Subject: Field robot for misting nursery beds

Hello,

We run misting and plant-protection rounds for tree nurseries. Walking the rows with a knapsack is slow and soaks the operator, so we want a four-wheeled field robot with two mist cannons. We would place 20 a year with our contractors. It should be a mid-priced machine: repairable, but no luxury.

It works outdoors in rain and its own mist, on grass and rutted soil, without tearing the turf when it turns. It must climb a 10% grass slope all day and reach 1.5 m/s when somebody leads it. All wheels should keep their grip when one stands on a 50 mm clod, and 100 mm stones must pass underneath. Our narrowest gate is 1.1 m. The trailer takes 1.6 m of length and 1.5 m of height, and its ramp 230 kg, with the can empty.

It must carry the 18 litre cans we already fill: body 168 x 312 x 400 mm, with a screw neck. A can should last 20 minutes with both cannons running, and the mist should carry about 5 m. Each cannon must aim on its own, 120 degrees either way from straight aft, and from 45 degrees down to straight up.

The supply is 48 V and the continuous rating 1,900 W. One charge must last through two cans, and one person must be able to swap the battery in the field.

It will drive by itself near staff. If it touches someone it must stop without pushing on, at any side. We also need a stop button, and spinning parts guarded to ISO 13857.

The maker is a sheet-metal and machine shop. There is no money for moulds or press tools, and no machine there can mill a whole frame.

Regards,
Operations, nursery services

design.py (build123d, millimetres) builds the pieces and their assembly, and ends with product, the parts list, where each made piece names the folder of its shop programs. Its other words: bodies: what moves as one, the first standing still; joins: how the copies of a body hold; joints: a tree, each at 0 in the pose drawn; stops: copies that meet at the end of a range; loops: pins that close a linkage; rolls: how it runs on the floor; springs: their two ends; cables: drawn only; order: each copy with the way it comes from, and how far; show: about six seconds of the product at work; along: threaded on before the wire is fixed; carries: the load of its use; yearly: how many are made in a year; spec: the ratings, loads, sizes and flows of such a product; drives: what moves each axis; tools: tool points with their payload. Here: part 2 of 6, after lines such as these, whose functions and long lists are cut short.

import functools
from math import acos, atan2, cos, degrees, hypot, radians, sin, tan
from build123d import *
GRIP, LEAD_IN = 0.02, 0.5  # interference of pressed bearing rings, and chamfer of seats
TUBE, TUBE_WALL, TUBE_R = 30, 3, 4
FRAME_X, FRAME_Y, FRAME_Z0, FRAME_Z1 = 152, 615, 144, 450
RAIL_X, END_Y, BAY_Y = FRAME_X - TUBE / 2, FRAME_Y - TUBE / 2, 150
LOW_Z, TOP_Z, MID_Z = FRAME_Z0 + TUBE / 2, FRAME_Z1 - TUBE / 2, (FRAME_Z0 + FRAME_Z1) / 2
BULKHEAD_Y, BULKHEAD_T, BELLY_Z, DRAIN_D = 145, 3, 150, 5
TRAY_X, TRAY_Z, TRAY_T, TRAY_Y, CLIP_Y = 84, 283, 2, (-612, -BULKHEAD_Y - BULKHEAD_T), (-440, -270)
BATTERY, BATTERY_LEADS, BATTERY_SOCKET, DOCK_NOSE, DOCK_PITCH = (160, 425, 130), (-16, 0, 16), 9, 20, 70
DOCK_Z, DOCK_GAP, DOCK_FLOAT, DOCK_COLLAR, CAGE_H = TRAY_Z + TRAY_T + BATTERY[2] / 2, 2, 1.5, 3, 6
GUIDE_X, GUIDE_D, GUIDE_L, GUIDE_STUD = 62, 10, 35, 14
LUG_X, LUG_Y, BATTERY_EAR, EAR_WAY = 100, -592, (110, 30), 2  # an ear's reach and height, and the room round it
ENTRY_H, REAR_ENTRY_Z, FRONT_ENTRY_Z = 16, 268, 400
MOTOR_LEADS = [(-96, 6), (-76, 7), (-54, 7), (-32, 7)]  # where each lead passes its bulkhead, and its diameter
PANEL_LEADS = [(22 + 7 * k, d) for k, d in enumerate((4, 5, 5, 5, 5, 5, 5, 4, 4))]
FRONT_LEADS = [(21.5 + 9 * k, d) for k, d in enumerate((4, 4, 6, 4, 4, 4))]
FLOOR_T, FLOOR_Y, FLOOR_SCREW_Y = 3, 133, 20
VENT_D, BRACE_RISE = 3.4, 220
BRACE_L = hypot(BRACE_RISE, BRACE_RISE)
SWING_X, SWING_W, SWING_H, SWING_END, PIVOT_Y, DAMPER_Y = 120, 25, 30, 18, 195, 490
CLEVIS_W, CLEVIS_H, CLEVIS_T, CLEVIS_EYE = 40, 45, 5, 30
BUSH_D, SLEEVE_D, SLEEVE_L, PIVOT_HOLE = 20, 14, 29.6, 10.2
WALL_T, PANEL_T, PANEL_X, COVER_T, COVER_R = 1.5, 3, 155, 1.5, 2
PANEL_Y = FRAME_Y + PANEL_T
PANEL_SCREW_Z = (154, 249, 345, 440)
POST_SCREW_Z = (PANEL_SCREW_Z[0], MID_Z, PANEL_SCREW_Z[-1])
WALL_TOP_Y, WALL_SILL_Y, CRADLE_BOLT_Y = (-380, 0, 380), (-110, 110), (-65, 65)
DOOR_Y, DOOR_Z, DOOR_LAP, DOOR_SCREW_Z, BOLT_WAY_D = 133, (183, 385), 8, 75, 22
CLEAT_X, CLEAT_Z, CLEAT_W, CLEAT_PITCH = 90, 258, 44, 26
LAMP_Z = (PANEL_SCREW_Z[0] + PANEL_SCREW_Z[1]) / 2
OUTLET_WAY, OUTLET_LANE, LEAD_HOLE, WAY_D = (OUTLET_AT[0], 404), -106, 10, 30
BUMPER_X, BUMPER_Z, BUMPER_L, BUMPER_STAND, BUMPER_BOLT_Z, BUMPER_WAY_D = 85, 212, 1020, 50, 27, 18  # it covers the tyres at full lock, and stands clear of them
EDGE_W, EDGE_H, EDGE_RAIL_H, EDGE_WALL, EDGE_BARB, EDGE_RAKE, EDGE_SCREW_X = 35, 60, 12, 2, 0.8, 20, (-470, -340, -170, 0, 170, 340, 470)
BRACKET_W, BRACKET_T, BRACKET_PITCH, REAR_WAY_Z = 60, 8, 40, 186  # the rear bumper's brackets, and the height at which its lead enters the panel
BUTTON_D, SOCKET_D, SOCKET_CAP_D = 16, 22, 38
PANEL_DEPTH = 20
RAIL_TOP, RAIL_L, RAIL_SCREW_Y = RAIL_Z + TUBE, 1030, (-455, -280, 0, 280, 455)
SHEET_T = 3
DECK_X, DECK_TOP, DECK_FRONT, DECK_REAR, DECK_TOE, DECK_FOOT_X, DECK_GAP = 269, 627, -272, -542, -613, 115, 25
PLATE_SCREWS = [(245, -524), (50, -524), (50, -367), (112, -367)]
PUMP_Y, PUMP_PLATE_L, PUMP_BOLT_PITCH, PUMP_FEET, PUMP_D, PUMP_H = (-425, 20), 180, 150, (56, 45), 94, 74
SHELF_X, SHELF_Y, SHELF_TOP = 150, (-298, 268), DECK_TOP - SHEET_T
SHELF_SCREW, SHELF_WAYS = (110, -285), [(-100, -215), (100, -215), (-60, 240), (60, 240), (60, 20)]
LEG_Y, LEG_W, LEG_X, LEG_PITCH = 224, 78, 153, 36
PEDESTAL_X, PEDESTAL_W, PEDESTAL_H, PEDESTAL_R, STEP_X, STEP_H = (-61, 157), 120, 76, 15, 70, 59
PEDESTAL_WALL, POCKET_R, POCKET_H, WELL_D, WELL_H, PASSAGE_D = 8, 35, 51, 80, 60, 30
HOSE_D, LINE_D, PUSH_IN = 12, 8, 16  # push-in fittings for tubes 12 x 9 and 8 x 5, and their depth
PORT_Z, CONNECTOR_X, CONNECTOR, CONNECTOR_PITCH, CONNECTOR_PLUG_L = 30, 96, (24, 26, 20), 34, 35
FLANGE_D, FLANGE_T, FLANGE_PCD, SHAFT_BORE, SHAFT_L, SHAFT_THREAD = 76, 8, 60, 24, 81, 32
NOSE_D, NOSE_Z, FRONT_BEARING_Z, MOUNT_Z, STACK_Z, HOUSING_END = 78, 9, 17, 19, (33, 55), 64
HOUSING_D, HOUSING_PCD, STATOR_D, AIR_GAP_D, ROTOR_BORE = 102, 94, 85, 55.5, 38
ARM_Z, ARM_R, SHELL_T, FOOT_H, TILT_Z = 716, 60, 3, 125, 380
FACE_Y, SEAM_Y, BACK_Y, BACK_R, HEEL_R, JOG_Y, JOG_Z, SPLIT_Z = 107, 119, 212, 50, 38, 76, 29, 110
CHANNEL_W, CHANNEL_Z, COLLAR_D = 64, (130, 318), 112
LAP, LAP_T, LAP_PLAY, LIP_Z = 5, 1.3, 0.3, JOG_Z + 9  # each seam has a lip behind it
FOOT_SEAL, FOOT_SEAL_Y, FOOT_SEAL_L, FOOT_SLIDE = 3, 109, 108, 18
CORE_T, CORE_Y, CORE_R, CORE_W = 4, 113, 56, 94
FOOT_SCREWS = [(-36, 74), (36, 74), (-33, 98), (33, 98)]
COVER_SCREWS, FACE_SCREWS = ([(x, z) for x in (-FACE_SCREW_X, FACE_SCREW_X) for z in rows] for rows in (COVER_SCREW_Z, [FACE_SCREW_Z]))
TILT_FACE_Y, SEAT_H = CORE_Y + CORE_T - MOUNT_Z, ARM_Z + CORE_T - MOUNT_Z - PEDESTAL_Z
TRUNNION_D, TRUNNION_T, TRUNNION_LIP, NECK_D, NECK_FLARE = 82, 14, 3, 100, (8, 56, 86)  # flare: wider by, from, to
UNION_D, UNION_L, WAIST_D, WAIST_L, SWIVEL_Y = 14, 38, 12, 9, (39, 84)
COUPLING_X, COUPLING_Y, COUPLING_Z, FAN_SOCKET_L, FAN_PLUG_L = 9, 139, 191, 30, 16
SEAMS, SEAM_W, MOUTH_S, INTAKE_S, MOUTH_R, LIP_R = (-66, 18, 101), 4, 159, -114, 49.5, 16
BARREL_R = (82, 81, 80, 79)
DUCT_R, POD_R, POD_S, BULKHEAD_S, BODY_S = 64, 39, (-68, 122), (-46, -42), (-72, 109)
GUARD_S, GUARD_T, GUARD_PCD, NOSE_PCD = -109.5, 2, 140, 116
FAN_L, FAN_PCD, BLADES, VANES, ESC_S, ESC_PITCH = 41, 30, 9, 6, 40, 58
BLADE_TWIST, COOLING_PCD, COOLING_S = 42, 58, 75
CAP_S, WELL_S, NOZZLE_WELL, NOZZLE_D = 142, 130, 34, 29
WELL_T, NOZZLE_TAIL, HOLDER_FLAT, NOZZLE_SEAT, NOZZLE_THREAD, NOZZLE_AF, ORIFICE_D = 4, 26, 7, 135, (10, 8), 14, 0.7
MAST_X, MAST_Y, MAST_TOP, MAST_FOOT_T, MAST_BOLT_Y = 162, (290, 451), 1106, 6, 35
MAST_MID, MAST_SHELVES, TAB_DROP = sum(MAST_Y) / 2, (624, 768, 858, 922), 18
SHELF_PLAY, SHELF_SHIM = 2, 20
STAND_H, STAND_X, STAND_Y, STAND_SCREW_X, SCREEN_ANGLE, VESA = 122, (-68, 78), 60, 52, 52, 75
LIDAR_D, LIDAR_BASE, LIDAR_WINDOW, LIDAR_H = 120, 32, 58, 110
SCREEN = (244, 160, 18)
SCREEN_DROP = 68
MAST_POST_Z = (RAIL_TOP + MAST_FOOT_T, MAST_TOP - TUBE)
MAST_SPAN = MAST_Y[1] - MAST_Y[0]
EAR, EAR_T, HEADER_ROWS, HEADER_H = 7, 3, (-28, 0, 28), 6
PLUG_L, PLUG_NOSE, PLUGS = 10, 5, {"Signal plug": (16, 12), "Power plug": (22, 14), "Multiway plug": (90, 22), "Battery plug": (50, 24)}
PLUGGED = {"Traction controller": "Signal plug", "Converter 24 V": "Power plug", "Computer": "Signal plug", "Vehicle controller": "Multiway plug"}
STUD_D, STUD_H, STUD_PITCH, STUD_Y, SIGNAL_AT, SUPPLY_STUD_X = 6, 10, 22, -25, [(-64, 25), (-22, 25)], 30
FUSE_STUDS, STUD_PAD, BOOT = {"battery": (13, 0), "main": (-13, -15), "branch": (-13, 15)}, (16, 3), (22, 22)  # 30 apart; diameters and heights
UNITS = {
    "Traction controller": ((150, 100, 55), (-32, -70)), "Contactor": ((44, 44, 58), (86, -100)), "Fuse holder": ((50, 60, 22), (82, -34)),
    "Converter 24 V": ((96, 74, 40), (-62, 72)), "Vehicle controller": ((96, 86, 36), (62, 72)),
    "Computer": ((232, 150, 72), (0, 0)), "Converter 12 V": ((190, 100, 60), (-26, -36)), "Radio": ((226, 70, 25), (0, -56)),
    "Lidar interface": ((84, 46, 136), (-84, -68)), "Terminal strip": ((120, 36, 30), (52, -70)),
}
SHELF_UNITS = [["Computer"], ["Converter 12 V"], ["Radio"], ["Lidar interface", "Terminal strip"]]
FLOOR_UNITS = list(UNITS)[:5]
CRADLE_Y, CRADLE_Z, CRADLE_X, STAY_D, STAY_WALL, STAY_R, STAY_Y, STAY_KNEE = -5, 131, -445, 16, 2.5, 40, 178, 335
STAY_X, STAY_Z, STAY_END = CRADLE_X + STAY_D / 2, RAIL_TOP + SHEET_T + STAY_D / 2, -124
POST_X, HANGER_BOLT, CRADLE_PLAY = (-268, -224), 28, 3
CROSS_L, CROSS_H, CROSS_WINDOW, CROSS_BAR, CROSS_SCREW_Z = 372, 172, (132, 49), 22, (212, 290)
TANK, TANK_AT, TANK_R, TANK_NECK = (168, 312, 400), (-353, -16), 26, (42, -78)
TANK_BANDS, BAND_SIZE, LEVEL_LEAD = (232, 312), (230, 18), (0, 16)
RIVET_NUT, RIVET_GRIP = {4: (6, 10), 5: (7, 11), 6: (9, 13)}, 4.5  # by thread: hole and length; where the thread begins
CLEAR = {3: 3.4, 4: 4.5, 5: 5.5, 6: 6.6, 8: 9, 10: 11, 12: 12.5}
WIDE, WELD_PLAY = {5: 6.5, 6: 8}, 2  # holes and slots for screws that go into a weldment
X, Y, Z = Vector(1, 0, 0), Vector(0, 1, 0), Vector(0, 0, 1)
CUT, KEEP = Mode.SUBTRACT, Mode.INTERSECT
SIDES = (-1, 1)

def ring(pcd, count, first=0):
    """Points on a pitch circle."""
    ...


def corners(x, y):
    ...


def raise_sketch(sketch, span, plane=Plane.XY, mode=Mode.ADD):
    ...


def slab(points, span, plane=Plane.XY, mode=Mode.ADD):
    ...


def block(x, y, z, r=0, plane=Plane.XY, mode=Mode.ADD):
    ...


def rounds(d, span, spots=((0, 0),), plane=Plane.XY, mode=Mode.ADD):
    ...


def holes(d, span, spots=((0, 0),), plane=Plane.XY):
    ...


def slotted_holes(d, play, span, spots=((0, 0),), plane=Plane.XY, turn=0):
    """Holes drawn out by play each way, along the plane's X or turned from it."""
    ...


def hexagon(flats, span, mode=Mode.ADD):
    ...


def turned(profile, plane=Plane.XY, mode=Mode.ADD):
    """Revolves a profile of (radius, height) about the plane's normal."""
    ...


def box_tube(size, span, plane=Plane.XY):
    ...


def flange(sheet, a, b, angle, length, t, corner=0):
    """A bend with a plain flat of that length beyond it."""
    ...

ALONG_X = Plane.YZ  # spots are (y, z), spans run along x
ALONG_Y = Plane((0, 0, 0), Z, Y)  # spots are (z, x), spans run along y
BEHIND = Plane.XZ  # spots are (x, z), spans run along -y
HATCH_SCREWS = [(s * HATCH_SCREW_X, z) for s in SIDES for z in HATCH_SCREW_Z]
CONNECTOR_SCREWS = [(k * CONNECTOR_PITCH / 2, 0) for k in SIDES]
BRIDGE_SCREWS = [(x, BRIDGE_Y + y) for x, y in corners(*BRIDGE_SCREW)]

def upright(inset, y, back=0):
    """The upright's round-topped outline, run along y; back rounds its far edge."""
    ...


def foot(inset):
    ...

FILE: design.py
def make_foot_shell():
    """With its four screws out it slides from under the face shell and lifts off the pan board; the rest of the arm stays shut."""
    inside = ARM_R - SHELL_T
    with BuildPart() as shell:
        add(foot(0))
        add(foot(SHELL_T), mode=CUT)
        slab([(JOG_Y, -2), (JOG_Y, JOG_Z), (SEAM_Y, JOG_Z, 7.2), (SEAM_Y, FOOT_H + 1), (BACK_Y, FOOT_H + 1), (BACK_Y, -2)], (-ARM_R - 1, ARM_R + 1), ALONG_X, CUT)
        block((-inside, inside), (CORE_Y - 0.5, BACK_Y), (0, FOOT_H + 1), mode=CUT)
        for s in SIDES:
            block(sorted((s * inside, s * (inside + LAP_T))), (SEAM_Y - 1, SEAM_Y + LAP), (LIP_Z, FOOT_H - 0.5))
        block((-10, 10), (-inside - 1, -HOUSING_D / 2 - 1.5), (CORE_T, CORE_T + 8))  # its nose stands on the core
        rounds(11, (CORE_T, FOOT_H - 1), FOOT_SCREWS)
        holes(5, (CORE_T, CORE_T + 10), FOOT_SCREWS)
    return shell.part


def foot_seal(play=0, mode=Mode.ADD):
    """A foam strip under the face shell, or with play its groove; the foot's roof squeezes it by a third."""
    half, top = FOOT_SEAL_L / 2 + play, FOOT_H + FOOT_SEAL * 2 / 3
    block((-half, half), (FOOT_SEAL_Y - play, FOOT_SEAL_Y + FOOT_SEAL + play), (top - FOOT_SEAL, top), mode=mode)


def make_foot_seal():
    with BuildPart() as strip:
        foot_seal()
    return strip.part


def make_face_shell():
    half, (z0, z1) = CHANNEL_W / 2, CHANNEL_Z
    with BuildPart() as shell:
        add(upright(0, (FACE_Y, SEAM_Y), -4))
        add(upright(SHELL_T - LAP_T, (SEAM_Y, SEAM_Y + LAP)))
        add(upright(SHELL_T, (FACE_Y + SHELL_T, SEAM_Y + LAP)), mode=CUT)
        block((-ARM_R - 1, ARM_R + 1), (0, BACK_Y), (FOOT_H + 0.2, 2 * TILT_Z), mode=KEEP)
        block((FOOT_H + 0.2, z1 + 3), (-half - 3, half + 3), (FACE_Y + 1, CORE_Y), 4, ALONG_Y)
        block((z0, z1), (-half, half), (FACE_Y, FACE_Y + SHELL_T), 4, ALONG_Y, CUT)
        block((SHELL_T - ARM_R, ARM_R - SHELL_T), (FACE_Y + 2, CORE_Y), (FOOT_H + 0.2, z0 - 1))
        foot_seal(0.1, CUT)
        rounds(COLLAR_D - 2, (FACE_Y - 3, FACE_Y + 1), [(TILT_Z, 0)], ALONG_Y)
        holes(NOSE_D + 1, (FACE_Y - 3, CORE_Y), [(TILT_Z, 0)], ALONG_Y)
        holes(CLEAR[4], (-CORE_Y, -FACE_Y), COVER_SCREWS + FACE_SCREWS, BEHIND)
    return shell.part


# Barrel

def make_barrel_body():
    """The middle of the duct, with the neck, the vanes and the pod that carries the fan's motor, its controller and the nozzle."""
    (s0, s1), (rear, middle, front), g = BODY_S, SEAMS, SEAM_W / 2
    _, r1, r2, r3 = BARREL_R
    socket = TILT_FACE_Y - TRUNNION_T
    with BuildPart() as body:
        turned([(DUCT_R, s0), (78.3, s0), (78.3, rear + g), (r1, rear + g), (r2, middle - g), (77, middle - g), (77, middle + g), (r2, middle + g), (r3, front - g),
                (75.8, front - g), (75.8, s1), (72.5, s1), (72.5, 95), (76, 89), (76.5, 27), (74, 23), (74, 13), (77, 9), (77.5, -42), (DUCT_R, -60)])
        with BuildPart(mode=Mode.PRIVATE) as neck:
            wider, root, waist = NECK_FLARE
            turned([(0, 50), (NECK_D / 2 + wider, 50), (NECK_D / 2 + wider, root), (NECK_D / 2, waist, 30), (NECK_D / 2, FACE_Y - 5), (0, FACE_Y - 5)], ALONG_Y)
            holes(2 * 76.5 - 6, (-60, 60))
        add(neck.part)
        rounds(2 * POD_R, POD_S)
        for angle in range(30, 360, 360 // VANES):
            vane = Plane.XY.rotated((0, 0, angle))
            if angle != 90:
                block((POD_R - 2, 78.5), (-1.5, 1.5), (-60, -5), plane=vane)
        block((-22, 22), (-10, 10), (POD_R - 4, 78), 9.5, ALONG_Y)  # hollow strut for the leads and the tube
        holes(2 * (POD_R - SHELL_T), (POD_S[0], BULKHEAD_S[0]))
        holes(2 * (POD_R - SHELL_T), (BULKHEAD_S[1], POD_S[1]))
        block((-16, 16), (-6, 6), (POD_R - 8, socket), 5.5, ALONG_Y, CUT)
        holes(UNION_D + 0.3, (SWIVEL_Y[0], socket), plane=ALONG_Y)  # seat of the rotary union
        holes(TRUNNION_D + 0.3, (socket, FACE_Y), plane=ALONG_Y)
        holes(FLANGE_PCD + 10, (socket - 5, socket), plane=ALONG_Y)
        for spoke in trunnion_spokes(Plane((0, socket + TRUNNION_T / 2, 0), X, Y)):
            holes(CLEAR[4], (0, NECK_D), plane=spoke)
            holes(8, (NECK_D / 2 - 4, NECK_D), plane=spoke)
        holes(CLEAR[3], BULKHEAD_S, ring(FAN_PCD, 4, 45))
        holes(9, BULKHEAD_S, ring(COOLING_PCD + 1, 6, 30))  # air from behind the fan flows back over controller and motor
        for angle in range(0, 360, 60):
            holes(8, (POD_R - 5, POD_R + 1), [(0, COOLING_S)], ALONG_X.rotated((0, 0, angle)))
        for s in SIDES:
            block(sorted((s * 24, s * (POD_R - 2))), (-5, 5), (ESC_S - 10, ESC_S))
        holes(4, (ESC_S - 7, ESC_S), ring(ESC_PITCH, 2))
        for angle in range(0, 360, 120):
            lug = Plane.XY.rotated((0, 0, angle))
            slab([(NOSE_PCD / 2 - 6, -6, 5), (74.5, -6), (74.5, 6), (NOSE_PCD / 2 - 6, 6, 5)], (s1 - 6, s1), lug)
            holes(CLEAR[3], (POD_R - 5, POD_R + 1), [(0, POD_S[1] - 7)], ALONG_X.rotated((0, 0, angle + 60)))
        holes(CLEAR[4], (s1 - 6, s1), ring(NOSE_PCD, 3))
        holes(5, (s0, s0 + 9), ring(GUARD_PCD, 4, 45))
    return body.part


def trunnion_spokes(plane):
    """Three planes whose normals point away from the plane's axis."""
    return [Plane(plane.origin, plane.z_dir, plane.x_dir * x + plane.y_dir * y) for x, y in ring(2, 3, 60)]


def make_barrel_nose():
    """A rolled lip round the mouth; inside it the duct closes in on the pod."""
    r, start, t = BARREL_R[-1], SEAMS[-1] + SEAM_W / 2, SHELL_T
    with BuildPart() as nose:
        turned([(r - t, start), (r, start), (r, MOUTH_S, LIP_R), (MOUTH_R, MOUTH_S, 5), (MOUTH_R, 138, 20), (69, BODY_S[1] + 2), (71.2, BODY_S[1] + 3.6),
                (MOUTH_R + t, 139, 17), (MOUTH_R + t, MOUTH_S - t, 2), (r - t, MOUTH_S - t, LIP_R - t)])
        rounds(12, (BODY_S[1], MOUTH_S - 2), ring(NOSE_PCD, 3))
        holes(5, (BODY_S[1], BODY_S[1] + 9), ring(NOSE_PCD, 3))
    return nose.part


def make_barrel_intake():
    r, end = BARREL_R[0], SEAMS[0] - SEAM_W / 2
    with BuildPart() as intake:
        turned([(78.5, end), (r - 0.5, end), (r, INTAKE_S, 6), (75.5, INTAKE_S), (75.5, GUARD_S), (DUCT_R, GUARD_S, 1.5), (DUCT_R, BODY_S[0]),
                (DUCT_R + SHELL_T, BODY_S[0]), (DUCT_R + SHELL_T, GUARD_S + SHELL_T), (78.5, GUARD_S + SHELL_T)])
        rounds(10, (GUARD_S + 1, BODY_S[0]), ring(GUARD_PCD, 4, 45))
        holes(CLEAR[4], (GUARD_S, BODY_S[0]), ring(GUARD_PCD, 4, 45))
    return intake.part


def make_pod_cap():
    """The recessed face in the mouth, with a well for the nozzle's holder, which a flat keeps from turning."""
    joint, inner, well, bore = POD_S[1], POD_R - SHELL_T - 0.2, NOZZLE_WELL / 2, BUTTON_D / 2 + 0.25
    with BuildPart() as cap:
        turned([(inner - 6, joint - 13), (inner, joint - 13), (inner, joint), (POD_R, joint), (POD_R, CAP_S, 5), (well, CAP_S, 1), (well, WELL_S), (bore, WELL_S),
                (bore, WELL_S - WELL_T), (well + 3, WELL_S - WELL_T), (well + 3, CAP_S - 3), (POD_R - 3, CAP_S - 3, 2), (POD_R - 3, joint + 4), (inner - 6, joint)])
        block((HOLDER_FLAT + 0.25, bore + 1), (-5, 5), (WELL_S - WELL_T, WELL_S))
        for angle in range(60, 360, 120):
            holes(4, (inner - 8, inner + 1), [(0, joint - 7)], ALONG_X.rotated((0, 0, angle)))
    return cap.part


def make_nozzle_holder():
    """It stays in the pod with the tube; its rim leaves room for a socket spanner."""
    r, tail, rim, (d, length) = NOZZLE_D / 2, WELL_S - NOZZLE_TAIL, CAP_S - 3, NOZZLE_THREAD
    with BuildPart() as holder:
        turned([(0, tail), (6.5, tail), (6.5, tail + 10), (BUTTON_D / 2, tail + 10), (BUTTON_D / 2, WELL_S), (r, WELL_S), (r, rim, 1), (10.5, rim), (10.5, NOZZLE_SEAT), (0, NOZZLE_SEAT)])
        block((HOLDER_FLAT, r), (-r, r), (tail, WELL_S), mode=CUT)
        for bore, span in ((LINE_D, (tail, tail + PUSH_IN)), (5, (tail, NOZZLE_SEAT)), (d, (NOZZLE_SEAT - length - 2, NOZZLE_SEAT))):
            holes(bore, span)
    return holder.part


def make_nozzle():
    """It unscrews from the mouth. Its cone of 80 degrees clears the lip and meets the ring of air 30 beyond it."""
    # With this orifice both cannons take 0.72 l/min, and a canister lasts 24 minutes; the pumps feed orifices up to 1.8, at 2.4 l/min each
    (d, length), tip = NOZZLE_THREAD, CAP_S - 1
    with BuildPart() as nozzle:
        rounds(d, (NOZZLE_SEAT - length, NOZZLE_SEAT))
        hexagon(NOZZLE_AF, (NOZZLE_SEAT, tip - 1))
        rounds(NOZZLE_AF - 1, (tip - 1, tip))
        holes(5, (NOZZLE_SEAT - length, tip - 1))
        holes(ORIFICE_D, (tip - 1, tip))
    return nozzle.part


# Mast


def make_mast_post():
    with BuildPart() as post:
        box_tube(TUBE, MAST_POST_Z)
        nut_holes("Mast post")
    return post.part


def mitred_tube(length):
    box_tube(TUBE, (-length / 2 - TUBE, length / 2 + TUBE), ALONG_X)
    slab([(-length / 2 + TUBE, -TUBE), (length / 2 - TUBE, -TUBE), (length / 2 + TUBE, TUBE), (-length / 2 - TUBE, TUBE)], (-TUBE, TUBE), mode=KEEP)


def make_mast_cross_rail():
    with BuildPart() as rail:
        mitred_tube(2 * MAST_X)
        nut_holes("Mast cross rail")
    return rail.part


def make_mast_side_rail():
    with BuildPart() as rail:
        mitred_tube(MAST_SPAN)
    return rail.part


def make_mast_foot():
    with BuildPart() as plate:
        block((RAIL_X - 15, MAST_X + 20), (-MAST_SPAN / 2 - 20, MAST_SPAN / 2 + 20), (0, MAST_FOOT_T), 5)
        slotted_holes(CLEAR[6], WELD_PLAY, (0, MAST_FOOT_T), [(RAIL_X, s * MAST_BOLT_Y) for s in SIDES])
        holes(8, (0, MAST_FOOT_T), [(MAST_X, s * MAST_SPAN / 2) for s in SIDES])  # vents
    return plate.part


def ears(unit):
    (length, _, _), (x, y) = UNITS[unit]
    return [(x + s * (length / 2 + EAR), y) for s in SIDES]


def make_mast_shelf():
    """It slides in with play on each side, which shims fill; slots take up the posts' spacing."""
    t, y = SHEET_T, MAST_SPAN / 2
    x, top = MAST_X - TUBE / 2 - SHELF_PLAY - 2 * t, Plane.XY.offset(-t)
    with BuildPart() as shelf:
        block((-x, x), (-y - 15, y + 15), (0, t), plane=top)
        for i, j in corners(1, 1):
            flange(top, (i * x, j * y + i * 15), (i * x, j * y - i * 15), -90, 21, t, 3)
        slotted_holes(WIDE[5], WELD_PLAY, (-MAST_X, MAST_X), [(s * y, -TAB_DROP) for s in SIDES], ALONG_X)
        nut_holes("Mast shelf")
    return shelf.part


def make_shelf_shim():
    """Picked from 0.5 to 4 thick at assembly, it hangs on its screw."""
    half, r = SHELF_SHIM / 2, CLEAR[5] / 2
    with BuildPart() as shim:
        block((-half, half), (-half, half), (0, SHELF_PLAY), 2)
        block((-r, r), (-half, 0), (0, SHELF_PLAY), mode=CUT)
        holes(2 * r, (0, SHELF_PLAY))
    return shim.part


def screen_plane():
    """The underside of the stand's sloping flange: X runs along the robot, Y down the slope."""
    a = radians(SCREEN_ANGLE)
    return Plane((STAND_X[0] - SHEET_T * sin(a), 0, STAND_H - SHEET_T - SHEET_T * (1 - cos(a))), Y, (-sin(a), 0, cos(a)))


def make_lidar_stand():
    t, top = SHEET_T, Plane.XY.offset(STAND_H - SHEET_T)
    (x0, x1), y, wall_h = STAND_X, STAND_Y - t, STAND_H - 4 * t
    half = (x1 - x0 - 4) / 2
    with BuildPart() as stand:
        block(STAND_X, (-y, y), (0, t), plane=top)
        for s in SIDES:
            wall = flange(top, *[(x0 + 4, s * y), (x1, s * y)][::s], -90, wall_h, t)
            flange(wall, (-half, wall_h), (half, wall_h), 90, 28, t, 3)
            for u in (-44, 0, 44):
                for v in (14, 36, 58, 80):
                    block((u - 19, u + 19), (v, v + 12), (0, t), 2, wall, CUT)
        slope = flange(top, (x0, 8 - y), (x0, y - 8), -SCREEN_ANGLE, 120, t, 5)
        holes(CLEAR[4], (0, t), [(u, SCREEN_DROP + v) for u, v in corners(VESA / 2, VESA / 2)], slope)  # VESA 75
        slotted_holes(CLEAR[5], WELD_PLAY, (0, t), corners(STAND_SCREW_X, MAST_SPAN / 2), turn=90)
        holes(CLEAR[5], (0, t), ring(70, 3), top)
    return stand.part


# Cradle

def stay_path():
    return [(STAY_X, CRADLE_Z + SHEET_T), (STAY_X, STAY_KNEE), (STAY_X + STAY_Z - STAY_KNEE, STAY_Z), (STAY_END, STAY_Z)]


def make_cradle_stay():
    with BuildPart() as stay:
        with BuildLine(Plane.XZ):
            FilletPolyline(*stay_path(), radius=STAY_R)
        with BuildSketch(Plane.XY.offset(CRADLE_Z + SHEET_T)):
            with Locations((STAY_X, 0)):
                Circle(STAY_D / 2)
                Circle(STAY_D / 2 - STAY_WALL, mode=CUT)
        sweep()
        holes(CLEAR[5], (CRADLE_X, CRADLE_X + STAY_D), [(0, z) for z in CROSS_SCREW_Z], ALONG_X)
    return stay.part


def make_cradle_floor():
    t, wall = SHEET_T, -FRAME_X - WALL_T
    with BuildPart() as floor:
        half = [(CRADLE_X, STAY_Y + 12, 3), (POST_X[1] + 6, STAY_Y + 12, 8), (wall - 30, 90), (wall - 2 * t, 90)]
        slab(half + [(p[0], -p[1], *p[2:]) for p in half[::-1]], (0, t))
        flange(Plane.XY, (wall - 2 * t, 90), (wall - 2 * t, -90), 90, 36, t, 5)
        slotted_holes(WIDE[6], CRADLE_PLAY, (wall - t, wall), [(y - CRADLE_Y, LOW_Z - CRADLE_Z) for y in CRADLE_BOLT_Y], ALONG_X, 90)  # its hangers set its height
        holes(8, (0, t), [(STAY_X + 70, y) for y in (-100, 0, 100)])  # drains
    return floor.part


def make_cradle_post():
    low, high = CRADLE_Z + SHEET_T, STAY_Z - STAY_D / 2
    with BuildPart() as post:
        slab([(POST_X[0], low), (POST_X[1], low), (POST_X[1], high), (POST_X[0] + 6, high), (POST_X[0], high - 6)], (0, SHEET_T))
    return post.part


def make_cradle_brace():
    with BuildPart() as brace:
        block((SHEET_T / 2 - STAY_Y, STAY_Y - SHEET_T / 2), (-25, 25), (0, SHEET_T))
    return brace.part


def make_cradle_hanger():
    with BuildPart() as pad:
        block((-TUBE / 2, TUBE / 2), (-12, HANGER_BOLT + 12), (0, SHEET_T), 4)
        slotted_holes(CLEAR[6], CRADLE_PLAY, (0, SHEET_T), [(0, HANGER_BOLT)])
    return pad.part


def make_cross_plate():
    """Four triangular windows leave an X."""
    (u, v), middle = CROSS_WINDOW, CRADLE_Z + CROSS_H / 2 + 4
    du, dv = (CROSS_BAR / 2 * hypot(u, v) / w for w in (v, u))
    with BuildPart() as plate:
        block((-CROSS_L / 2, CROSS_L / 2), (CRADLE_Z, CRADLE_Z + CROSS_H), (0, SHEET_T), 4)
        for s in SIDES:
            slab([(s * du, middle, 3), (s * u, middle + v - dv + 6, 2), (s * u, middle - v + dv - 6, 2)], (0, SHEET_T), mode=CUT)
            slab([(0, middle + s * dv, 3), (u - du, middle + s * v, 4), (du - u, middle + s * v, 4)], (0, SHEET_T), mode=CUT)
        holes(CLEAR[5], (0, SHEET_T), [(s * STAY_Y, z) for s in SIDES for z in CROSS_SCREW_Z])
    return plate.part


def make_canister():
    """An 18 litre can with an arched handle and a screw neck."""
    w, l, h = TANK
    with BuildPart() as can:
        block((-w / 2, w / 2), (-l / 2, l / 2), (0, h))
        fillet(can.edges(), TANK_R)
        with BuildPart(mode=Mode.PRIVATE) as handle:
            slab([(-112, h - 14), (-62, h + 52, 55), (84, h + 52, 55), (128, h - 14)], (-15, 15), ALONG_X)
            slab([(-62, h - 14), (-40, h + 25, 22), (62, h + 25, 22), (84, h - 14)], (-15, 15), ALONG_X, CUT)
            fillet([e for e in handle.edges() if abs(e.center().X) > 14 and e.center().Z > h - 13], 8)
        add(handle.part)
        rounds(38, (h - 4, h + 10), [TANK_NECK])
        for s in SIDES:
            for z in TANK_BANDS:
                block((-BAND_SIZE[0] / 2, BAND_SIZE[0] / 2), (z - BAND_SIZE[1] / 2, z + BAND_SIZE[1] / 2), sorted((s * (w / 2 - 0.8), s * w / 2)), 8, ALONG_X, CUT)
        with BuildPart(mode=Mode.PRIVATE) as room:
            block((2 - w / 2, w / 2 - 2), (2 - l / 2, l / 2 - 2), (2, h - 2))
            fillet(room.edges(), TANK_R - 2)
        add(room.part, mode=CUT)
        holes(32, (h - 4, h + 10), [TANK_NECK])
    return can.part



def make_lidar_base():
    with BuildPart() as base:
        turned([(0, 0), (LIDAR_D / 2, 0, 2), (LIDAR_D / 2, LIDAR_BASE), (0, LIDAR_BASE)])
        rounds(14, (0, LIDAR_D / 2 + 12), [(0, LIDAR_BASE / 2)], BEHIND)
        holes(5, (0, 10), ring(70, 3))
    return base.part


def make_lidar_window():
    with BuildPart() as window:
        rounds(LIDAR_D - 4, (LIDAR_BASE, LIDAR_BASE + LIDAR_WINDOW))
    return window.part


def make_lidar_lid():
    with BuildPart() as lid:
        turned([(0, LIDAR_BASE + LIDAR_WINDOW), (LIDAR_D / 2, LIDAR_BASE + LIDAR_WINDOW), (LIDAR_D / 2, LIDAR_H, 7), (0, LIDAR_H)])
    return lid.part


def make_display():
    l, w, t = SCREEN
    with BuildPart() as case:
        block((-l / 2, l / 2), (-w / 2, w / 2), (0, t), 8)
        fillet(case.faces().sort_by(Axis.Z)[-1].edges(), 3)
        block((9 - l / 2, l / 2 - 9), (9 - w / 2, w / 2 - 9), (t - 2, t), mode=CUT)
        holes(4, (0, 9), corners(VESA / 2, VESA / 2))  # VESA 75
    return case.part


def make_display_glass():
    l, w, t = SCREEN
    with BuildPart() as glass:
        block((9 - l / 2, l / 2 - 9), (9 - w / 2, w / 2 - 9), (t - 2, t - 0.5))
    return glass.part


PUMP_AXIS, PORT_Y, PORT_X, PORT_D = Plane((0, 0, PUMP_H), Z, Y), 100, 74, 20


def make_pump_motor():
    with BuildPart() as motor:
        r = PUMP_D / 2
        turned([(0, -81), (r - 4, -81, 2), (r, -77), (r, -68), (r - 1, -68), (r - 1, 70), (0, 70)], PUMP_AXIS)
        rounds(7, (-83, -80), [(0, -32), (0, 32)], PUMP_AXIS)
    return motor.part


def make_pump_head():
    """The diaphragm head with its two push-in ports and pressure switch, on a cradle with four rubber feet."""
    with BuildPart() as head:
        block((-46, 46), (-48, 48), (70, 122), 18, PUMP_AXIS)
        block((-22, 22), (-20, 20), (122, 148), 6, PUMP_AXIS)
        rounds(PORT_D, (-PORT_X, PORT_X), [(PORT_Y, PUMP_H)], ALONG_X)
        for d, span in ((8, (-PORT_X, PORT_X)), (HOSE_D, (-PORT_X, PUSH_IN - PORT_X)), (HOSE_D, (PORT_X - PUSH_IN, PORT_X))):
            holes(d, span, [(PORT_Y, PUMP_H)], ALONG_X)
        block((-PUMP_FEET[0] - 10, PUMP_FEET[0] + 10), (-PUMP_FEET[1] - 12, 100), (10, 14), 10)
        block((-25, 25), (72, 100), (14, PUMP_H - 40))
        rounds(20, (0, 10), corners(*PUMP_FEET))
        holes(CLEAR[5], (0, 14), corners(*PUMP_FEET))
    return head.part


def cased(unit):
    """A sealed box with a screw ear at each end."""
    l, w, h = UNITS[unit][0]
    block((-l / 2, l / 2), (-w / 2, w / 2), (0, h), 4)
    block((-l / 2 - EAR - 5, l / 2 + EAR + 5), (-9, 9), (0, EAR_T), 4)
    holes(CLEAR[4], (0, EAR_T), [(s * (l / 2 + EAR), 0) for s in SIDES])
    return l, w, h


def keyed(plug, span, plane, play=0, mode=Mode.ADD):
    """The nose of a plug, or its cavity: one corner is cut off, so that it fits one way only."""
    x, y = (size / 2 - 2 + play for size in PLUGS[plug])
    slab([(-x, -y), (x, -y), (x, y - 3), (x - 3, y), (-x, y)], span, plane, mode)


def plug_socket(plug, mouth, proud, depth=PLUG_NOSE, play=-GRIP):
    x, y = (size / 2 for size in PLUGS[plug])
    block((-x, x), (-y, y), (-proud, 0), 1.5, mouth)
    keyed(plug, (-depth, 0), mouth, play, CUT)


def make_plug(plug):
    x, y = (size / 2 for size in PLUGS[plug])
    with BuildPart() as body:
        block((-x, x), (-y, y), (0, PLUG_L), 1.5)
        keyed(plug, (-PLUG_NOSE, 0), Plane.XY)
    return body.part


def dock(more, span, mode=Mode.ADD):
    """The battery plug's outline, grown all round."""
    x, y = (size / 2 + more for size in PLUGS["Battery plug"])
    block((-x, x), (-y, y), span, 1.5, mode=mode)


def make_battery_plug():
    """It floats in its cage on the bulkhead, so that it bears none of the battery's weight; the battery is cut off as it is drawn out."""
    with BuildPart() as body:
        keyed("Battery plug", (-DOCK_NOSE, 0), Plane.XY)
        chamfer(body.faces().sort_by(Axis.Z)[0].edges(), 2.5)
        dock(DOCK_COLLAR, (0, DOCK_COLLAR))
        dock(-1, (0, PLUG_L))
    return body.part


def make_plug_cage():
    y = PLUGS["Battery plug"][1] / 2 + 8
    with BuildPart() as cage:
        block((-DOCK_PITCH / 2 - 7, DOCK_PITCH / 2 + 7), (-y, y), (0, CAGE_H), 4)
        dock(DOCK_COLLAR + DOCK_FLOAT, (0, DOCK_COLLAR + 0.2), CUT)
        dock(DOCK_FLOAT - 1, (0, CAGE_H), CUT)
        holes(CLEAR[4], (0, CAGE_H), ring(DOCK_PITCH, 2))
    return cage.part


def mouths(unit):
    """The planes on which a unit's plugs sit."""
    l, w, h = UNITS[unit][0]
    if unit == "Vehicle controller":
        return [Plane((0, y, h + HEADER_H), X, Z) for y in HEADER_ROWS]
    if unit == "Traction controller":
        return [Plane((x, y, h + 4), X * s, Z) for s, (x, y) in zip(SIDES, SIGNAL_AT)]
    return [Plane((k * l / 3, -w / 2 - 4, h / 2 - 3), X, -Y) for k in (SIDES if unit == "Converter 24 V" else (-1, 0, 1))]


def finned(unit):
    l, w, h = cased(unit)
    for k in range(int(l // 16)):
        block((k * 16 + 8 - l / 2, k * 16 + 15 - l / 2), (-w / 2, w / 2), (h - 6, h), mode=CUT)
    return l, w, h


def make_finned(unit):
    """A box with cooling ribs on top and a row of sockets in its rear face."""
    with BuildPart() as box:
        finned(unit)
        for mouth in mouths(unit):
            plug_socket(PLUGGED[unit], mouth, 4)
    return box.part


POWER_STUDS = {name: ((k - 2) * STUD_PITCH, STUD_Y) for k, name in enumerate(("U", "V", "W", "B-", "B+"))}


def make_traction_controller():
    """Five M6 studs take the cable lugs; one socket takes the motor's sensors and brake, the other CAN."""
    with BuildPart() as box:
        _, _, h = finned("Traction controller")
        block((-2.5 * STUD_PITCH, 2.5 * STUD_PITCH), (STUD_Y - 11, STUD_Y + 11), (h - 6, h), 3)
        rounds(STUD_D, (h, h + STUD_H), POWER_STUDS.values())
        for mouth in mouths("Traction controller"):
            plug_socket("Signal plug", mouth, 10)
    return box.part


def make_vehicle_controller():
    with BuildPart() as box:
        _, w, h = cased("Vehicle controller")
        rounds(STUD_D, (w / 2, w / 2 + STUD_H), [(s * SUPPLY_STUD_X, h / 2) for s in SIDES], BEHIND)
        for mouth in mouths("Vehicle controller"):
            plug_socket("Multiway plug", mouth, HEADER_H)
    return box.part


def make_plain(unit):
    with BuildPart() as box:
        l, w, h = cased(unit)
        block((-l / 5, l / 5), (-w / 2 - 3, -w / 2), (h * 0.25, h * 0.8))
    return box.part


def make_contactor():
    with BuildPart() as box:
        l, _, h = cased("Contactor")
        rounds(STUD_D, (h, h + STUD_H), [(k * l / 4, 0) for k in SIDES])
    return box.part


def make_fuse_holder():
    """Each M6 stud stands on a pad of its own, between barriers that rise above its nut."""
    pad_d, pad_h = STUD_PAD
    with BuildPart() as box:
        l, w, h = cased("Fuse holder")
        top = h + pad_h + STUD_H
        block((-1.5, 1.5), (-w / 2, w / 2), (h, top + 5))
        block((-l / 2, 0), (-1.5, 1.5), (h, top + 5))
        rounds(pad_d, (h, h + pad_h), FUSE_STUDS.values())
        rounds(STUD_D, (h, top), FUSE_STUDS.values())
    return box.part


def make_stud_boot():
    """Slid down its cable onto a pad, it covers lug, washer and nut."""
    (pad_d, pad_h), r, h = STUD_PAD, BOOT[0] / 2, BOOT[1]
    with BuildPart() as boot:
        turned([(pad_d / 2 - 0.2, 0), (r, 0), (r, h - 6), (7.5, h), (5.5, h), (r - 1.5, h - 6.5), (r - 1.5, pad_h), (pad_d / 2 - 0.2, pad_h)])
    return boot.part


def make_converter_12():
    with BuildPart() as box:
        _, w, h = cased("Converter 12 V")
        holes(5, (w / 2 - 2, w / 2), [(x + 5 * (k % 2), h - 6 - 6 * k) for k in range(4) for x in range(-85, 85, 10)], BEHIND)
    return box.part


def make_terminal_strip():
    with BuildPart() as strip:
        _, w, h = cased("Terminal strip")
        for x in range(-50, 60, 10):
            block((x - 3.5, x + 3.5), (-w / 2, w / 2), (h - 9, h), mode=CUT)
    return strip.part


def make_lamp():
    reach = (PANEL_SCREW_Z[1] - PANEL_SCREW_Z[0]) / 2
    with BuildPart() as lamp:
        block((-15, 15), (-reach - 7, reach + 7), (0, COVER_T), 5)
        block((-15, 15), (7 - reach, reach - 7), (0, 15), 5)
        fillet(lamp.faces().sort_by(Axis.Z)[-1].edges(), 3)
        block((-11, 11), (-14, 14), (13, 15), mode=CUT)
        holes(CLEAR[5], (0, COVER_T), [(0, s * reach) for s in SIDES])
    return lamp.part


def make_lamp_lens():
    with BuildPart() as lens:
        block((-11, 11), (-14, 14), (13, 15.5))
    return lens.part


def make_stop_button():
    with BuildPart() as button:
        turned([(0, -PANEL_DEPTH), (SOCKET_D / 2, -PANEL_DEPTH), (SOCKET_D / 2, 0), (15, 0), (15, 8), (10, 8), (10, 13), (20, 15), (20, 26, 6), (0, 28)])
    return button.part


def make_outlet():
    """The payload's supply outlet: a yellow hood whose mouth looks aft along the flank, past the cradle's post."""
    mouth = Plane((0, 0, 20), Z, -X)
    with BuildPart() as outlet:
        turned([(0, -PANEL_DEPTH), (SOCKET_D / 2, -PANEL_DEPTH), (SOCKET_D / 2, 0), (27, 0), (27, 8), (24, 8), (24, 34, 10), (0, 34)])
        rounds(SOCKET_D, (0, 27), plane=mouth)
        holes(BUTTON_D, (25, 27), plane=mouth)
    return outlet.part


def make_push_button():
    with BuildPart() as button:
        turned([(0, -PANEL_DEPTH), (BUTTON_D / 2, -PANEL_DEPTH), (BUTTON_D / 2, 0), (12, 0), (12, 7, 1.5), (9, 7), (9, 6), (8, 6), (8, 10, 1.5), (0, 10)])
    return button.part


def make_socket():
    """A round sealed socket with its screw cap on."""
    with BuildPart() as socket:
        turned([(0, -PANEL_DEPTH), (SOCKET_D / 2, -PANEL_DEPTH), (SOCKET_D / 2, 0), (16, 0), (16, 3), (12, 3), (12, 7), (15, 7), (15, 20, 3), (4, 20), (4, 23), (0, 23)])
    return socket.part


def make_socket_cap():
    """A grey weather cap, pushed over a socket."""
    r = SOCKET_CAP_D / 2
    with BuildPart() as cap:
        turned([(14.8, 8), (r, 8), (r, 25, 3), (0, 25), (0, 23), (14.8, 23)])
    return cap.part


TEE_RUN, TEE_BRANCH = 70, (44, 28)


def make_tee():
    """A stem that goes into a pump's port, and two push-in sockets."""
    (z, x), run = TEE_BRANCH, TEE_RUN
    with BuildPart() as tee:
        rounds(HOSE_D + 2 * GRIP, (0, run))
        rounds(PORT_D, (PUSH_IN + 6, run))
        rounds(PORT_D - 1, (0, x), [(0, z)], ALONG_X)
        holes(9, (0, run))
        holes(HOSE_D, (run - PUSH_IN, run))
        holes(8, (0, x), [(0, z)], ALONG_X)
        holes(HOSE_D, (x - PUSH_IN, x), [(0, z)], ALONG_X)
    return tee.part


VALVE_ENDS = (-18, 110)


def make_check_valve():
    """A bulkhead union, an anti-drip valve and a coupling in line."""
    inner, outer = VALVE_ENDS
    with BuildPart() as valve:
        turned([(0, inner), (7, inner), (7, -8), (BUTTON_D / 2, -8), (BUTTON_D / 2, 0), (9, 0), (9, 50), (7, 50), (7, 58), (11, 58), (11, 92), (8, 92), (8, 97), (11, 97), (11, 106), (9, 106), (9, outer), (0, outer)])
        hexagon(22, (0, 8))
        for d, span in ((5, VALVE_ENDS), (LINE_D, (inner, inner + PUSH_IN)), (HOSE_D, (outer - PUSH_IN, outer))):
            holes(d, span)
    return valve.part


SWIVEL_H = 22


def make_swivel_elbow():
    """A stem that goes into the check valve, and on the pan axis a push-in socket that turns with the tube."""
    # Its turning socket is drawn as one with the body
    stem = PEDESTAL_W / 2 + VALVE_ENDS[0] + PUSH_IN
    with BuildPart() as elbow:
        rounds(LINE_D + 2 * GRIP, (0, stem), plane=ALONG_Y)
        rounds(14, (-7, SWIVEL_H))
        holes(5, (0, stem), plane=ALONG_Y)
        holes(5.5, (-3, SWIVEL_H))
        holes(LINE_D, (SWIVEL_H - PUSH_IN, SWIVEL_H))
    return elbow.part

def push_in_bores(low, high):
    for d, span in ((5, (low, high)), (LINE_D, (low, low + PUSH_IN)), (LINE_D, (high - PUSH_IN, high))):
        holes(d, span)


def make_rotary_union():
    """It lies on the tilt axis in the barrel's neck, outside the bore seal: the barrel turns, and the arm's tube stands still."""
    # Its turning socket is drawn as one with the body
    with BuildPart() as union:
        rounds(UNION_D, SWIVEL_Y)
        chamfer(union.edges().filter_by(GeomType.CIRCLE), LEAD_IN)
        push_in_bores(*SWIVEL_Y)
    return union.part


def waisted(length):
    """A round body whose waist the line clip grips."""
    half = [(WAIST_D / 2, WAIST_L / 2), (UNION_D / 2, WAIST_L / 2), (UNION_D / 2, length / 2, 1), (0, length / 2)]
    turned(half + [(p[0], -p[1], *p[2:]) for p in half[::-1]])


def make_tube_union():
    with BuildPart() as union:
        waisted(UNION_L)
        push_in_bores(-UNION_L / 2, UNION_L / 2)
    return union.part


def fan_plug_nose(span, play=0, mode=Mode.ADD):
    """A flat on it keys the poles."""
    with BuildSketch() as nose:
        Circle(5 + play)
        with Locations((0, 1)):
            Rectangle(12, 10 + 2 * play, mode=KEEP)
    raise_sketch(nose.sketch, span, mode=mode)


def make_fan_socket():
    with BuildPart() as socket:
        waisted(FAN_SOCKET_L)
        fan_plug_nose((FAN_SOCKET_L / 2 - 2 * PLUG_NOSE, FAN_SOCKET_L / 2), -GRIP, CUT)
    return socket.part


def make_fan_plug():
    """It passes the tilt shaft's bore."""
    with BuildPart() as plug:
        turned([(0, 0), (UNION_D / 2, 0), (UNION_D / 2, FAN_PLUG_L, 2), (0, FAN_PLUG_L)])
        fan_plug_nose((-2 * PLUG_NOSE, 0))
    return plug.part


def make_cannon_socket():
    """A sealed angle socket on the pedestal's step, potted behind: unplugged here and at the valve, a cannon lifts off whole."""
    w, l, h = CONNECTOR
    with BuildPart() as socket:
        block((-w / 2, w / 2), (-l / 2, l / 2), (0, h), 2)
        block((-CONNECTOR_PITCH / 2 - 5, CONNECTOR_PITCH / 2 + 5), (-6, 6), (0, EAR_T), 4)
        rounds(BUTTON_D - 0.4, (POCKET_H - STEP_H, 0))
        holes(CLEAR[4], (0, EAR_T), CONNECTOR_SCREWS)
        holes(BUTTON_D - 2 * GRIP, (l / 2 - 2 * PLUG_NOSE, l / 2), [(h / 2, 0)], ALONG_Y)
    return socket.part


def make_cannon_plug():
    with BuildPart() as plug:
        turned([(0, -2 * PLUG_NOSE), (BUTTON_D / 2 - 1, -2 * PLUG_NOSE), (BUTTON_D / 2, 1 - 2 * PLUG_NOSE), (BUTTON_D / 2, 0), (9, 0), (9, CONNECTOR_PLUG_L - 10), (6.5, CONNECTOR_PLUG_L), (0, CONNECTOR_PLUG_L)])
    return plug.part


# Rivet nuts: no wall or sheet here is thick enough for a thread of its own

TUBE_TOP, TUBE_SIDE, TUBE_BACK = (plane.offset(TUBE / 2) for plane in (Plane.XY, ALONG_X, BEHIND))
NUT_SEATS = {  # by piece: thread, the face that they are set from, places
    "Top rail": [(5, TUBE_TOP, [(0, y) for y in RAIL_SCREW_Y]), (5, TUBE_SIDE, [(y, 0) for y in WALL_TOP_Y])],
    "Sill": [(5, TUBE_TOP, [(0, s * FLOOR_SCREW_Y) for s in SIDES]), (5, TUBE_SIDE, [(y, 0) for y in WALL_SILL_Y]), (6, TUBE_SIDE, [(y, 0) for y in CRADLE_BOLT_Y])],
    "End post": [(5, TUBE_BACK, [(0, z - MID_Z) for z in PANEL_SCREW_Z]), (5, TUBE_SIDE, [(0, z - MID_Z) for z in POST_SCREW_Z])],
    "End tube": [(5, TUBE_BACK, [(0, PANEL_SCREW_Z[-1] - TOP_Z)])],
    "Rear end tube": [(5, TUBE_BACK, [(0, PANEL_SCREW_Z[-1] - TOP_Z)]), (6, TUBE_TOP, [(s * BUMPER_X + k * BRACKET_PITCH / 2, 0) for s in SIDES for k in SIDES])],
    "Bay post": [(5, Plane((0, 0, -TUBE / 2), X, -Z), [(s * DOOR_SCREW_Z, 0) for s in SIDES])],
    "Mast post": [(5, Plane((-TUBE / 2, 0, 0), -Y, -X), [(0, z - TAB_DROP) for z in MAST_SHELVES])],
    "Mast cross rail": [(5, TUBE_TOP, [(s * STAND_SCREW_X, 0) for s in SIDES])],
    "Mast shelf": [(4, Plane.XY, [p for units in SHELF_UNITS for unit in units for p in ears(unit)])],
    "Rear bulkhead": [(4, Plane.XY.offset(BULKHEAD_T), [(s * DOCK_PITCH / 2, DOCK_Z) for s in SIDES])],
    "Floor plate": [(4, Plane.XY.offset(FLOOR_T), [p for unit in FLOOR_UNITS for p in ears(unit)])],
    "Rear panel": [(4, Plane.XY.offset(PANEL_T), HATCH_SCREWS + [(s * CLEAT_X + k * CLEAT_PITCH / 2, CLEAT_Z) for s in SIDES for k in SIDES])],
    "Front panel": [(6, Plane.XY.offset(PANEL_T), [(x, BUMPER_Z + z) for x, z in corners(BUMPER_X, BUMPER_BOLT_Z)])],
    "Bumper beam": [(5, TUBE_TOP, [(x, 0) for x in EDGE_SCREW_X])],
    "Battery lug": [(6, Plane.XY.offset(SHEET_T), [(LUG_X, 0)])],
    "Deck left": [(6, Plane.XY.offset(DECK_TOP), [(-x, y) for x, y in PLATE_SCREWS])],
    "Deck right": [(6, Plane.XY.offset(DECK_TOP), PLATE_SCREWS)],
    "Pump plate": [(5, Plane.XY.offset(SHEET_T), corners(*PUMP_FEET))],
    "Middle shelf": [(5, Plane.XY.offset(SHEET_T), [(s * SHELF_SCREW[0], SHELF_SCREW[1]) for s in SIDES] + BRIDGE_SCREWS)],
    "Shelf leg": [(5, Plane.XY.offset(SHELF_TOP - SHEET_T - RAIL_TOP), [(LEG_X - 24, k * LEG_PITCH / 2) for k in SIDES])],
}


def nut_holes(piece):
    for d, face, spots in NUT_SEATS[piece]:
        holes(RIVET_NUT[d][0], (-RIVET_GRIP, 0), spots, face)


def make_rivet_nut(d):
    """As set: its shank has bulged behind a wall of 3."""
    # Its small head, which pulls flush into the hole's edge, is left off
    (body, length), wall = RIVET_NUT[d], -SHEET_T
    r, bulge = body / 2, body / 2 + 1.2
    with BuildPart() as nut:
        turned([(d / 2 + 0.3, 0), (r, 0), (r, wall), (bulge, wall), (bulge, -RIVET_GRIP), (r, -RIVET_GRIP), (r, 0.5 - length), (r - 0.4, -length), (d / 2, -length),
                (d / 2, -RIVET_GRIP), (d / 2 + 0.3, -RIVET_GRIP)])
    return nut.part


# Frame


def make_top_rail():
    with BuildPart() as rail:
        box_tube(TUBE, (TUBE - FRAME_Y, FRAME_Y - TUBE), ALONG_Y)
        nut_holes("Top rail")
    return rail.part


def make_sill():
    with BuildPart() as sill:
        box_tube(TUBE, (TUBE / 2 - BAY_Y, BAY_Y - TUBE / 2), ALONG_Y)
        nut_holes("Sill")
    return sill.part


def make_end_post():
    """Drilled alike from both ends, so that one piece serves all four corners."""
    with BuildPart() as post:
        box_tube(TUBE, (FRAME_Z0 - MID_Z, FRAME_Z1 - MID_Z))
        nut_holes("End post")
        holes(LEAD_HOLE, (-TUBE / 2, TUBE / 2), [(0, s * (LAMP_Z - MID_Z)) for s in SIDES], BEHIND)
    return post.part


def vented_tube(length):
    with BuildPart() as tube:
        box_tube(TUBE, (-length / 2, length / 2), ALONG_X)
        holes(VENT_D, (-TUBE / 2, 0))
    return tube.part


def make_bay_post():
    with BuildPart() as post:
        box_tube(TUBE, (FRAME_Z0 + TUBE - MID_Z, FRAME_Z1 - TUBE - MID_Z), ALONG_X)
        nut_holes("Bay post")
    return post.part


def make_cross_tube():
    return vented_tube(2 * (FRAME_X - TUBE))


def make_pivot_tube():
    return vented_tube(2 * FRAME_X)


def make_frame_brace():
    """Props a top rail, which carries a damper beyond the bay."""
    with BuildPart() as brace:
        mitred_tube(BRACE_L)
        holes(VENT_D, (0, TUBE / 2), plane=ALONG_Y)
    return brace.part


def make_end_tube():
    with BuildPart() as tube:
        box_tube(TUBE, (TUBE - FRAME_X, FRAME_X - TUBE), ALONG_X)
        nut_holes("End tube")
    return tube.part


def make_rear_end_tube():
    """The lower one at the rear, which also carries the rear bumper."""
    with BuildPart() as tube:
        box_tube(TUBE, (TUBE - FRAME_X, FRAME_X - TUBE), ALONG_X)
        nut_holes("Rear end tube")
    return tube.part


def make_clevis():
    half = CLEVIS_W / 2
    with BuildPart() as clevis:
        block((-half, half), (-TUBE / 2, TUBE / 2), (0, CLEVIS_H))
        block((CLEVIS_T - half, half - CLEVIS_T), (-TUBE / 2, TUBE / 2), (CLEVIS_T, CLEVIS_H), mode=CUT)
        holes(PIVOT_HOLE, (-half, half), [(0, CLEVIS_EYE)], ALONG_X)
    return clevis.part


def make_battery_tray():
    t, x, height = TRAY_T, TRAY_X - 2 * TRAY_T, FRAME_Z1 - TUBE - TRAY_Z
    with BuildPart() as tray:
        block((-x, x), TRAY_Y, (0, t))
        for s in SIDES:
            flange(Plane.XY, *[(s * x, y) for y in TRAY_Y[::-s]], 90, height - 2 * t, t)
        block((-DAMPER_Y - 42, -DAMPER_Y + 42), (60, height - 12), (-TRAY_X, TRAY_X), 10, ALONG_X, CUT)  # for the dampers' nuts
        middle, half = DOCK_Z - TRAY_Z, BATTERY_EAR[1] / 2 + EAR_WAY
        block((TRAY_Y[0], LUG_Y), (middle - half, middle + half), (-TRAY_X, TRAY_X), 0, ALONG_X, CUT)  # for the battery's ears
    return tray.part


def make_battery_lug():
    """Welded between the tray's wall and an end post, it takes the screw of a battery ear."""
    with BuildPart() as lug:
        block((TRAY_X, FRAME_X - TUBE), (-BATTERY_EAR[1], BATTERY_EAR[1]), (0, SHEET_T))
        nut_holes("Battery lug")
    return lug.part


# Two bulkheads and a belly plate close the bay of the drive electrics. A bulkhead's X runs to the robot's left, and its face looks forward.

def entry_window(leads, z, span, more=0, mode=Mode.ADD):
    ends = sorted(-x for x, _ in leads)
    block((ends[0] - 9 - more, ends[-1] + 9 + more), (z - ENTRY_H / 2 - more, z + ENTRY_H / 2 + more), span, 6 + more, mode=mode)


def bulkhead(t, leads, z):
    block((TUBE - FRAME_X, FRAME_X - TUBE), (FRAME_Z0 + TUBE, FRAME_Z1 - TUBE), (0, t))
    entry_window(leads, z, (0, t), mode=CUT)


GUIDES = [(s * GUIDE_X, DOCK_Z) for s in SIDES]


def make_rear_bulkhead():
    x, y = (size / 2 - 2 + DOCK_FLOAT for size in PLUGS["Battery plug"])
    with BuildPart() as plate:
        bulkhead(BULKHEAD_T, MOTOR_LEADS + PANEL_LEADS, REAR_ENTRY_Z)
        block((-x, x), (DOCK_Z - y, DOCK_Z + y), (0, BULKHEAD_T), 1, mode=CUT)
        holes(LEAD_HOLE, (0, BULKHEAD_T), [(-OUTLET_LANE, OUTLET_WAY[1])])
        holes(WIDE[6], (0, BULKHEAD_T), GUIDES)
        nut_holes("Rear bulkhead")
    return plate.part


def make_front_bulkhead():
    with BuildPart() as plate:
        bulkhead(TRAY_T, FRONT_LEADS, FRONT_ENTRY_Z)
    return plate.part


def make_cable_entry(t, leads, z):
    """A split rubber strip that sits in a bulkhead's window and closes round each lead."""
    with BuildPart() as entry:
        entry_window(leads, z, (0, t))
        entry_window(leads, z, (t, t + 2), 2)
        entry_window(leads, z, (-1.5, 0), 1)
        for x, d in leads:
            holes(d, (-1.5, t + 2), [(-x, z)])
    return entry.part


def make_belly_plate():
    x, y = FRAME_X - TUBE, BAY_Y - TUBE / 2
    with BuildPart() as plate:
        block((-x, x), (-y, y), (0, TRAY_T))
        holes(DRAIN_D, (0, TRAY_T), [(0, s * (y - 20)) for s in SIDES])
    return plate.part


FLOOR_SCREWS = corners(RAIL_X, FLOOR_SCREW_Y)


def make_floor_plate():
    with BuildPart() as floor:
        block((2 - FRAME_X, FRAME_X - 2), (3 - FLOOR_Y, FLOOR_Y - 3), (0, FLOOR_T), 5)
        holes(WIDE[5], (0, FLOOR_T), FLOOR_SCREWS)
        nut_holes("Floor plate")
    return floor.part


def make_battery():
    """Two bushes in its front take the guide pins, and two ears at its handle are screwed to the frame; its socket stays clear of the bulkhead."""
    (w, l, h), (reach, height) = BATTERY, BATTERY_EAR
    front, end, seat = -BATTERY_SOCKET, 2 - PANEL_Y - TRAY_Y[1], LUG_Y - TRAY_Y[1]
    ear_z, bush = ((h - height) / 2, (h + height) / 2), GUIDE_D / 2 + 0.1
    with BuildPart() as battery:
        block((0, h), (-w / 2, w / 2), (front - l, front), 6, ALONG_Y)
        block((-60, 60), (end, front - l), (h / 2 - 8, h / 2 + 8), 3)
        block((-50, 50), (end + 7, front - l), (0, h), mode=CUT)
        for s in SIDES:
            root = [(w / 2 - 10, front - l), (w / 2 - 10, seat - SHEET_T, 4), (reach, seat - SHEET_T), (reach, seat), (w / 2, seat), (w / 2, front - l)]
            slab([(s * p[0], *p[1:]) for p in root], ear_z)
            turned([(0, -GUIDE_L - 4), (bush, -GUIDE_L - 4), (bush, front - 1), (bush + 1, front), (0, front)], Plane((s * GUIDE_X, 0, h / 2), Z, Y), CUT)
        holes(WIDE[6], (seat - SHEET_T, seat), [(h / 2, s * LUG_X) for s in SIDES], ALONG_Y)
        plug_socket("Battery plug", Plane((0, -DOCK_GAP, h / 2), -X, Y), BATTERY_SOCKET - DOCK_GAP, DOCK_NOSE - 1, 0.2)
    return battery.part


def make_guide_pin():
    """It enters the battery before the plug does. Its nut is tightened with the battery in, so that the pack still lies on the tray."""
    r = GUIDE_D / 2
    with BuildPart() as pin:
        turned([(0, -GUIDE_STUD), (3, -GUIDE_STUD), (3, 0), (r, 0), (r, GUIDE_L - 6), (r - 2.5, GUIDE_L), (0, GUIDE_L)])
        hexagon(17, (0, 4))
    return pin.part
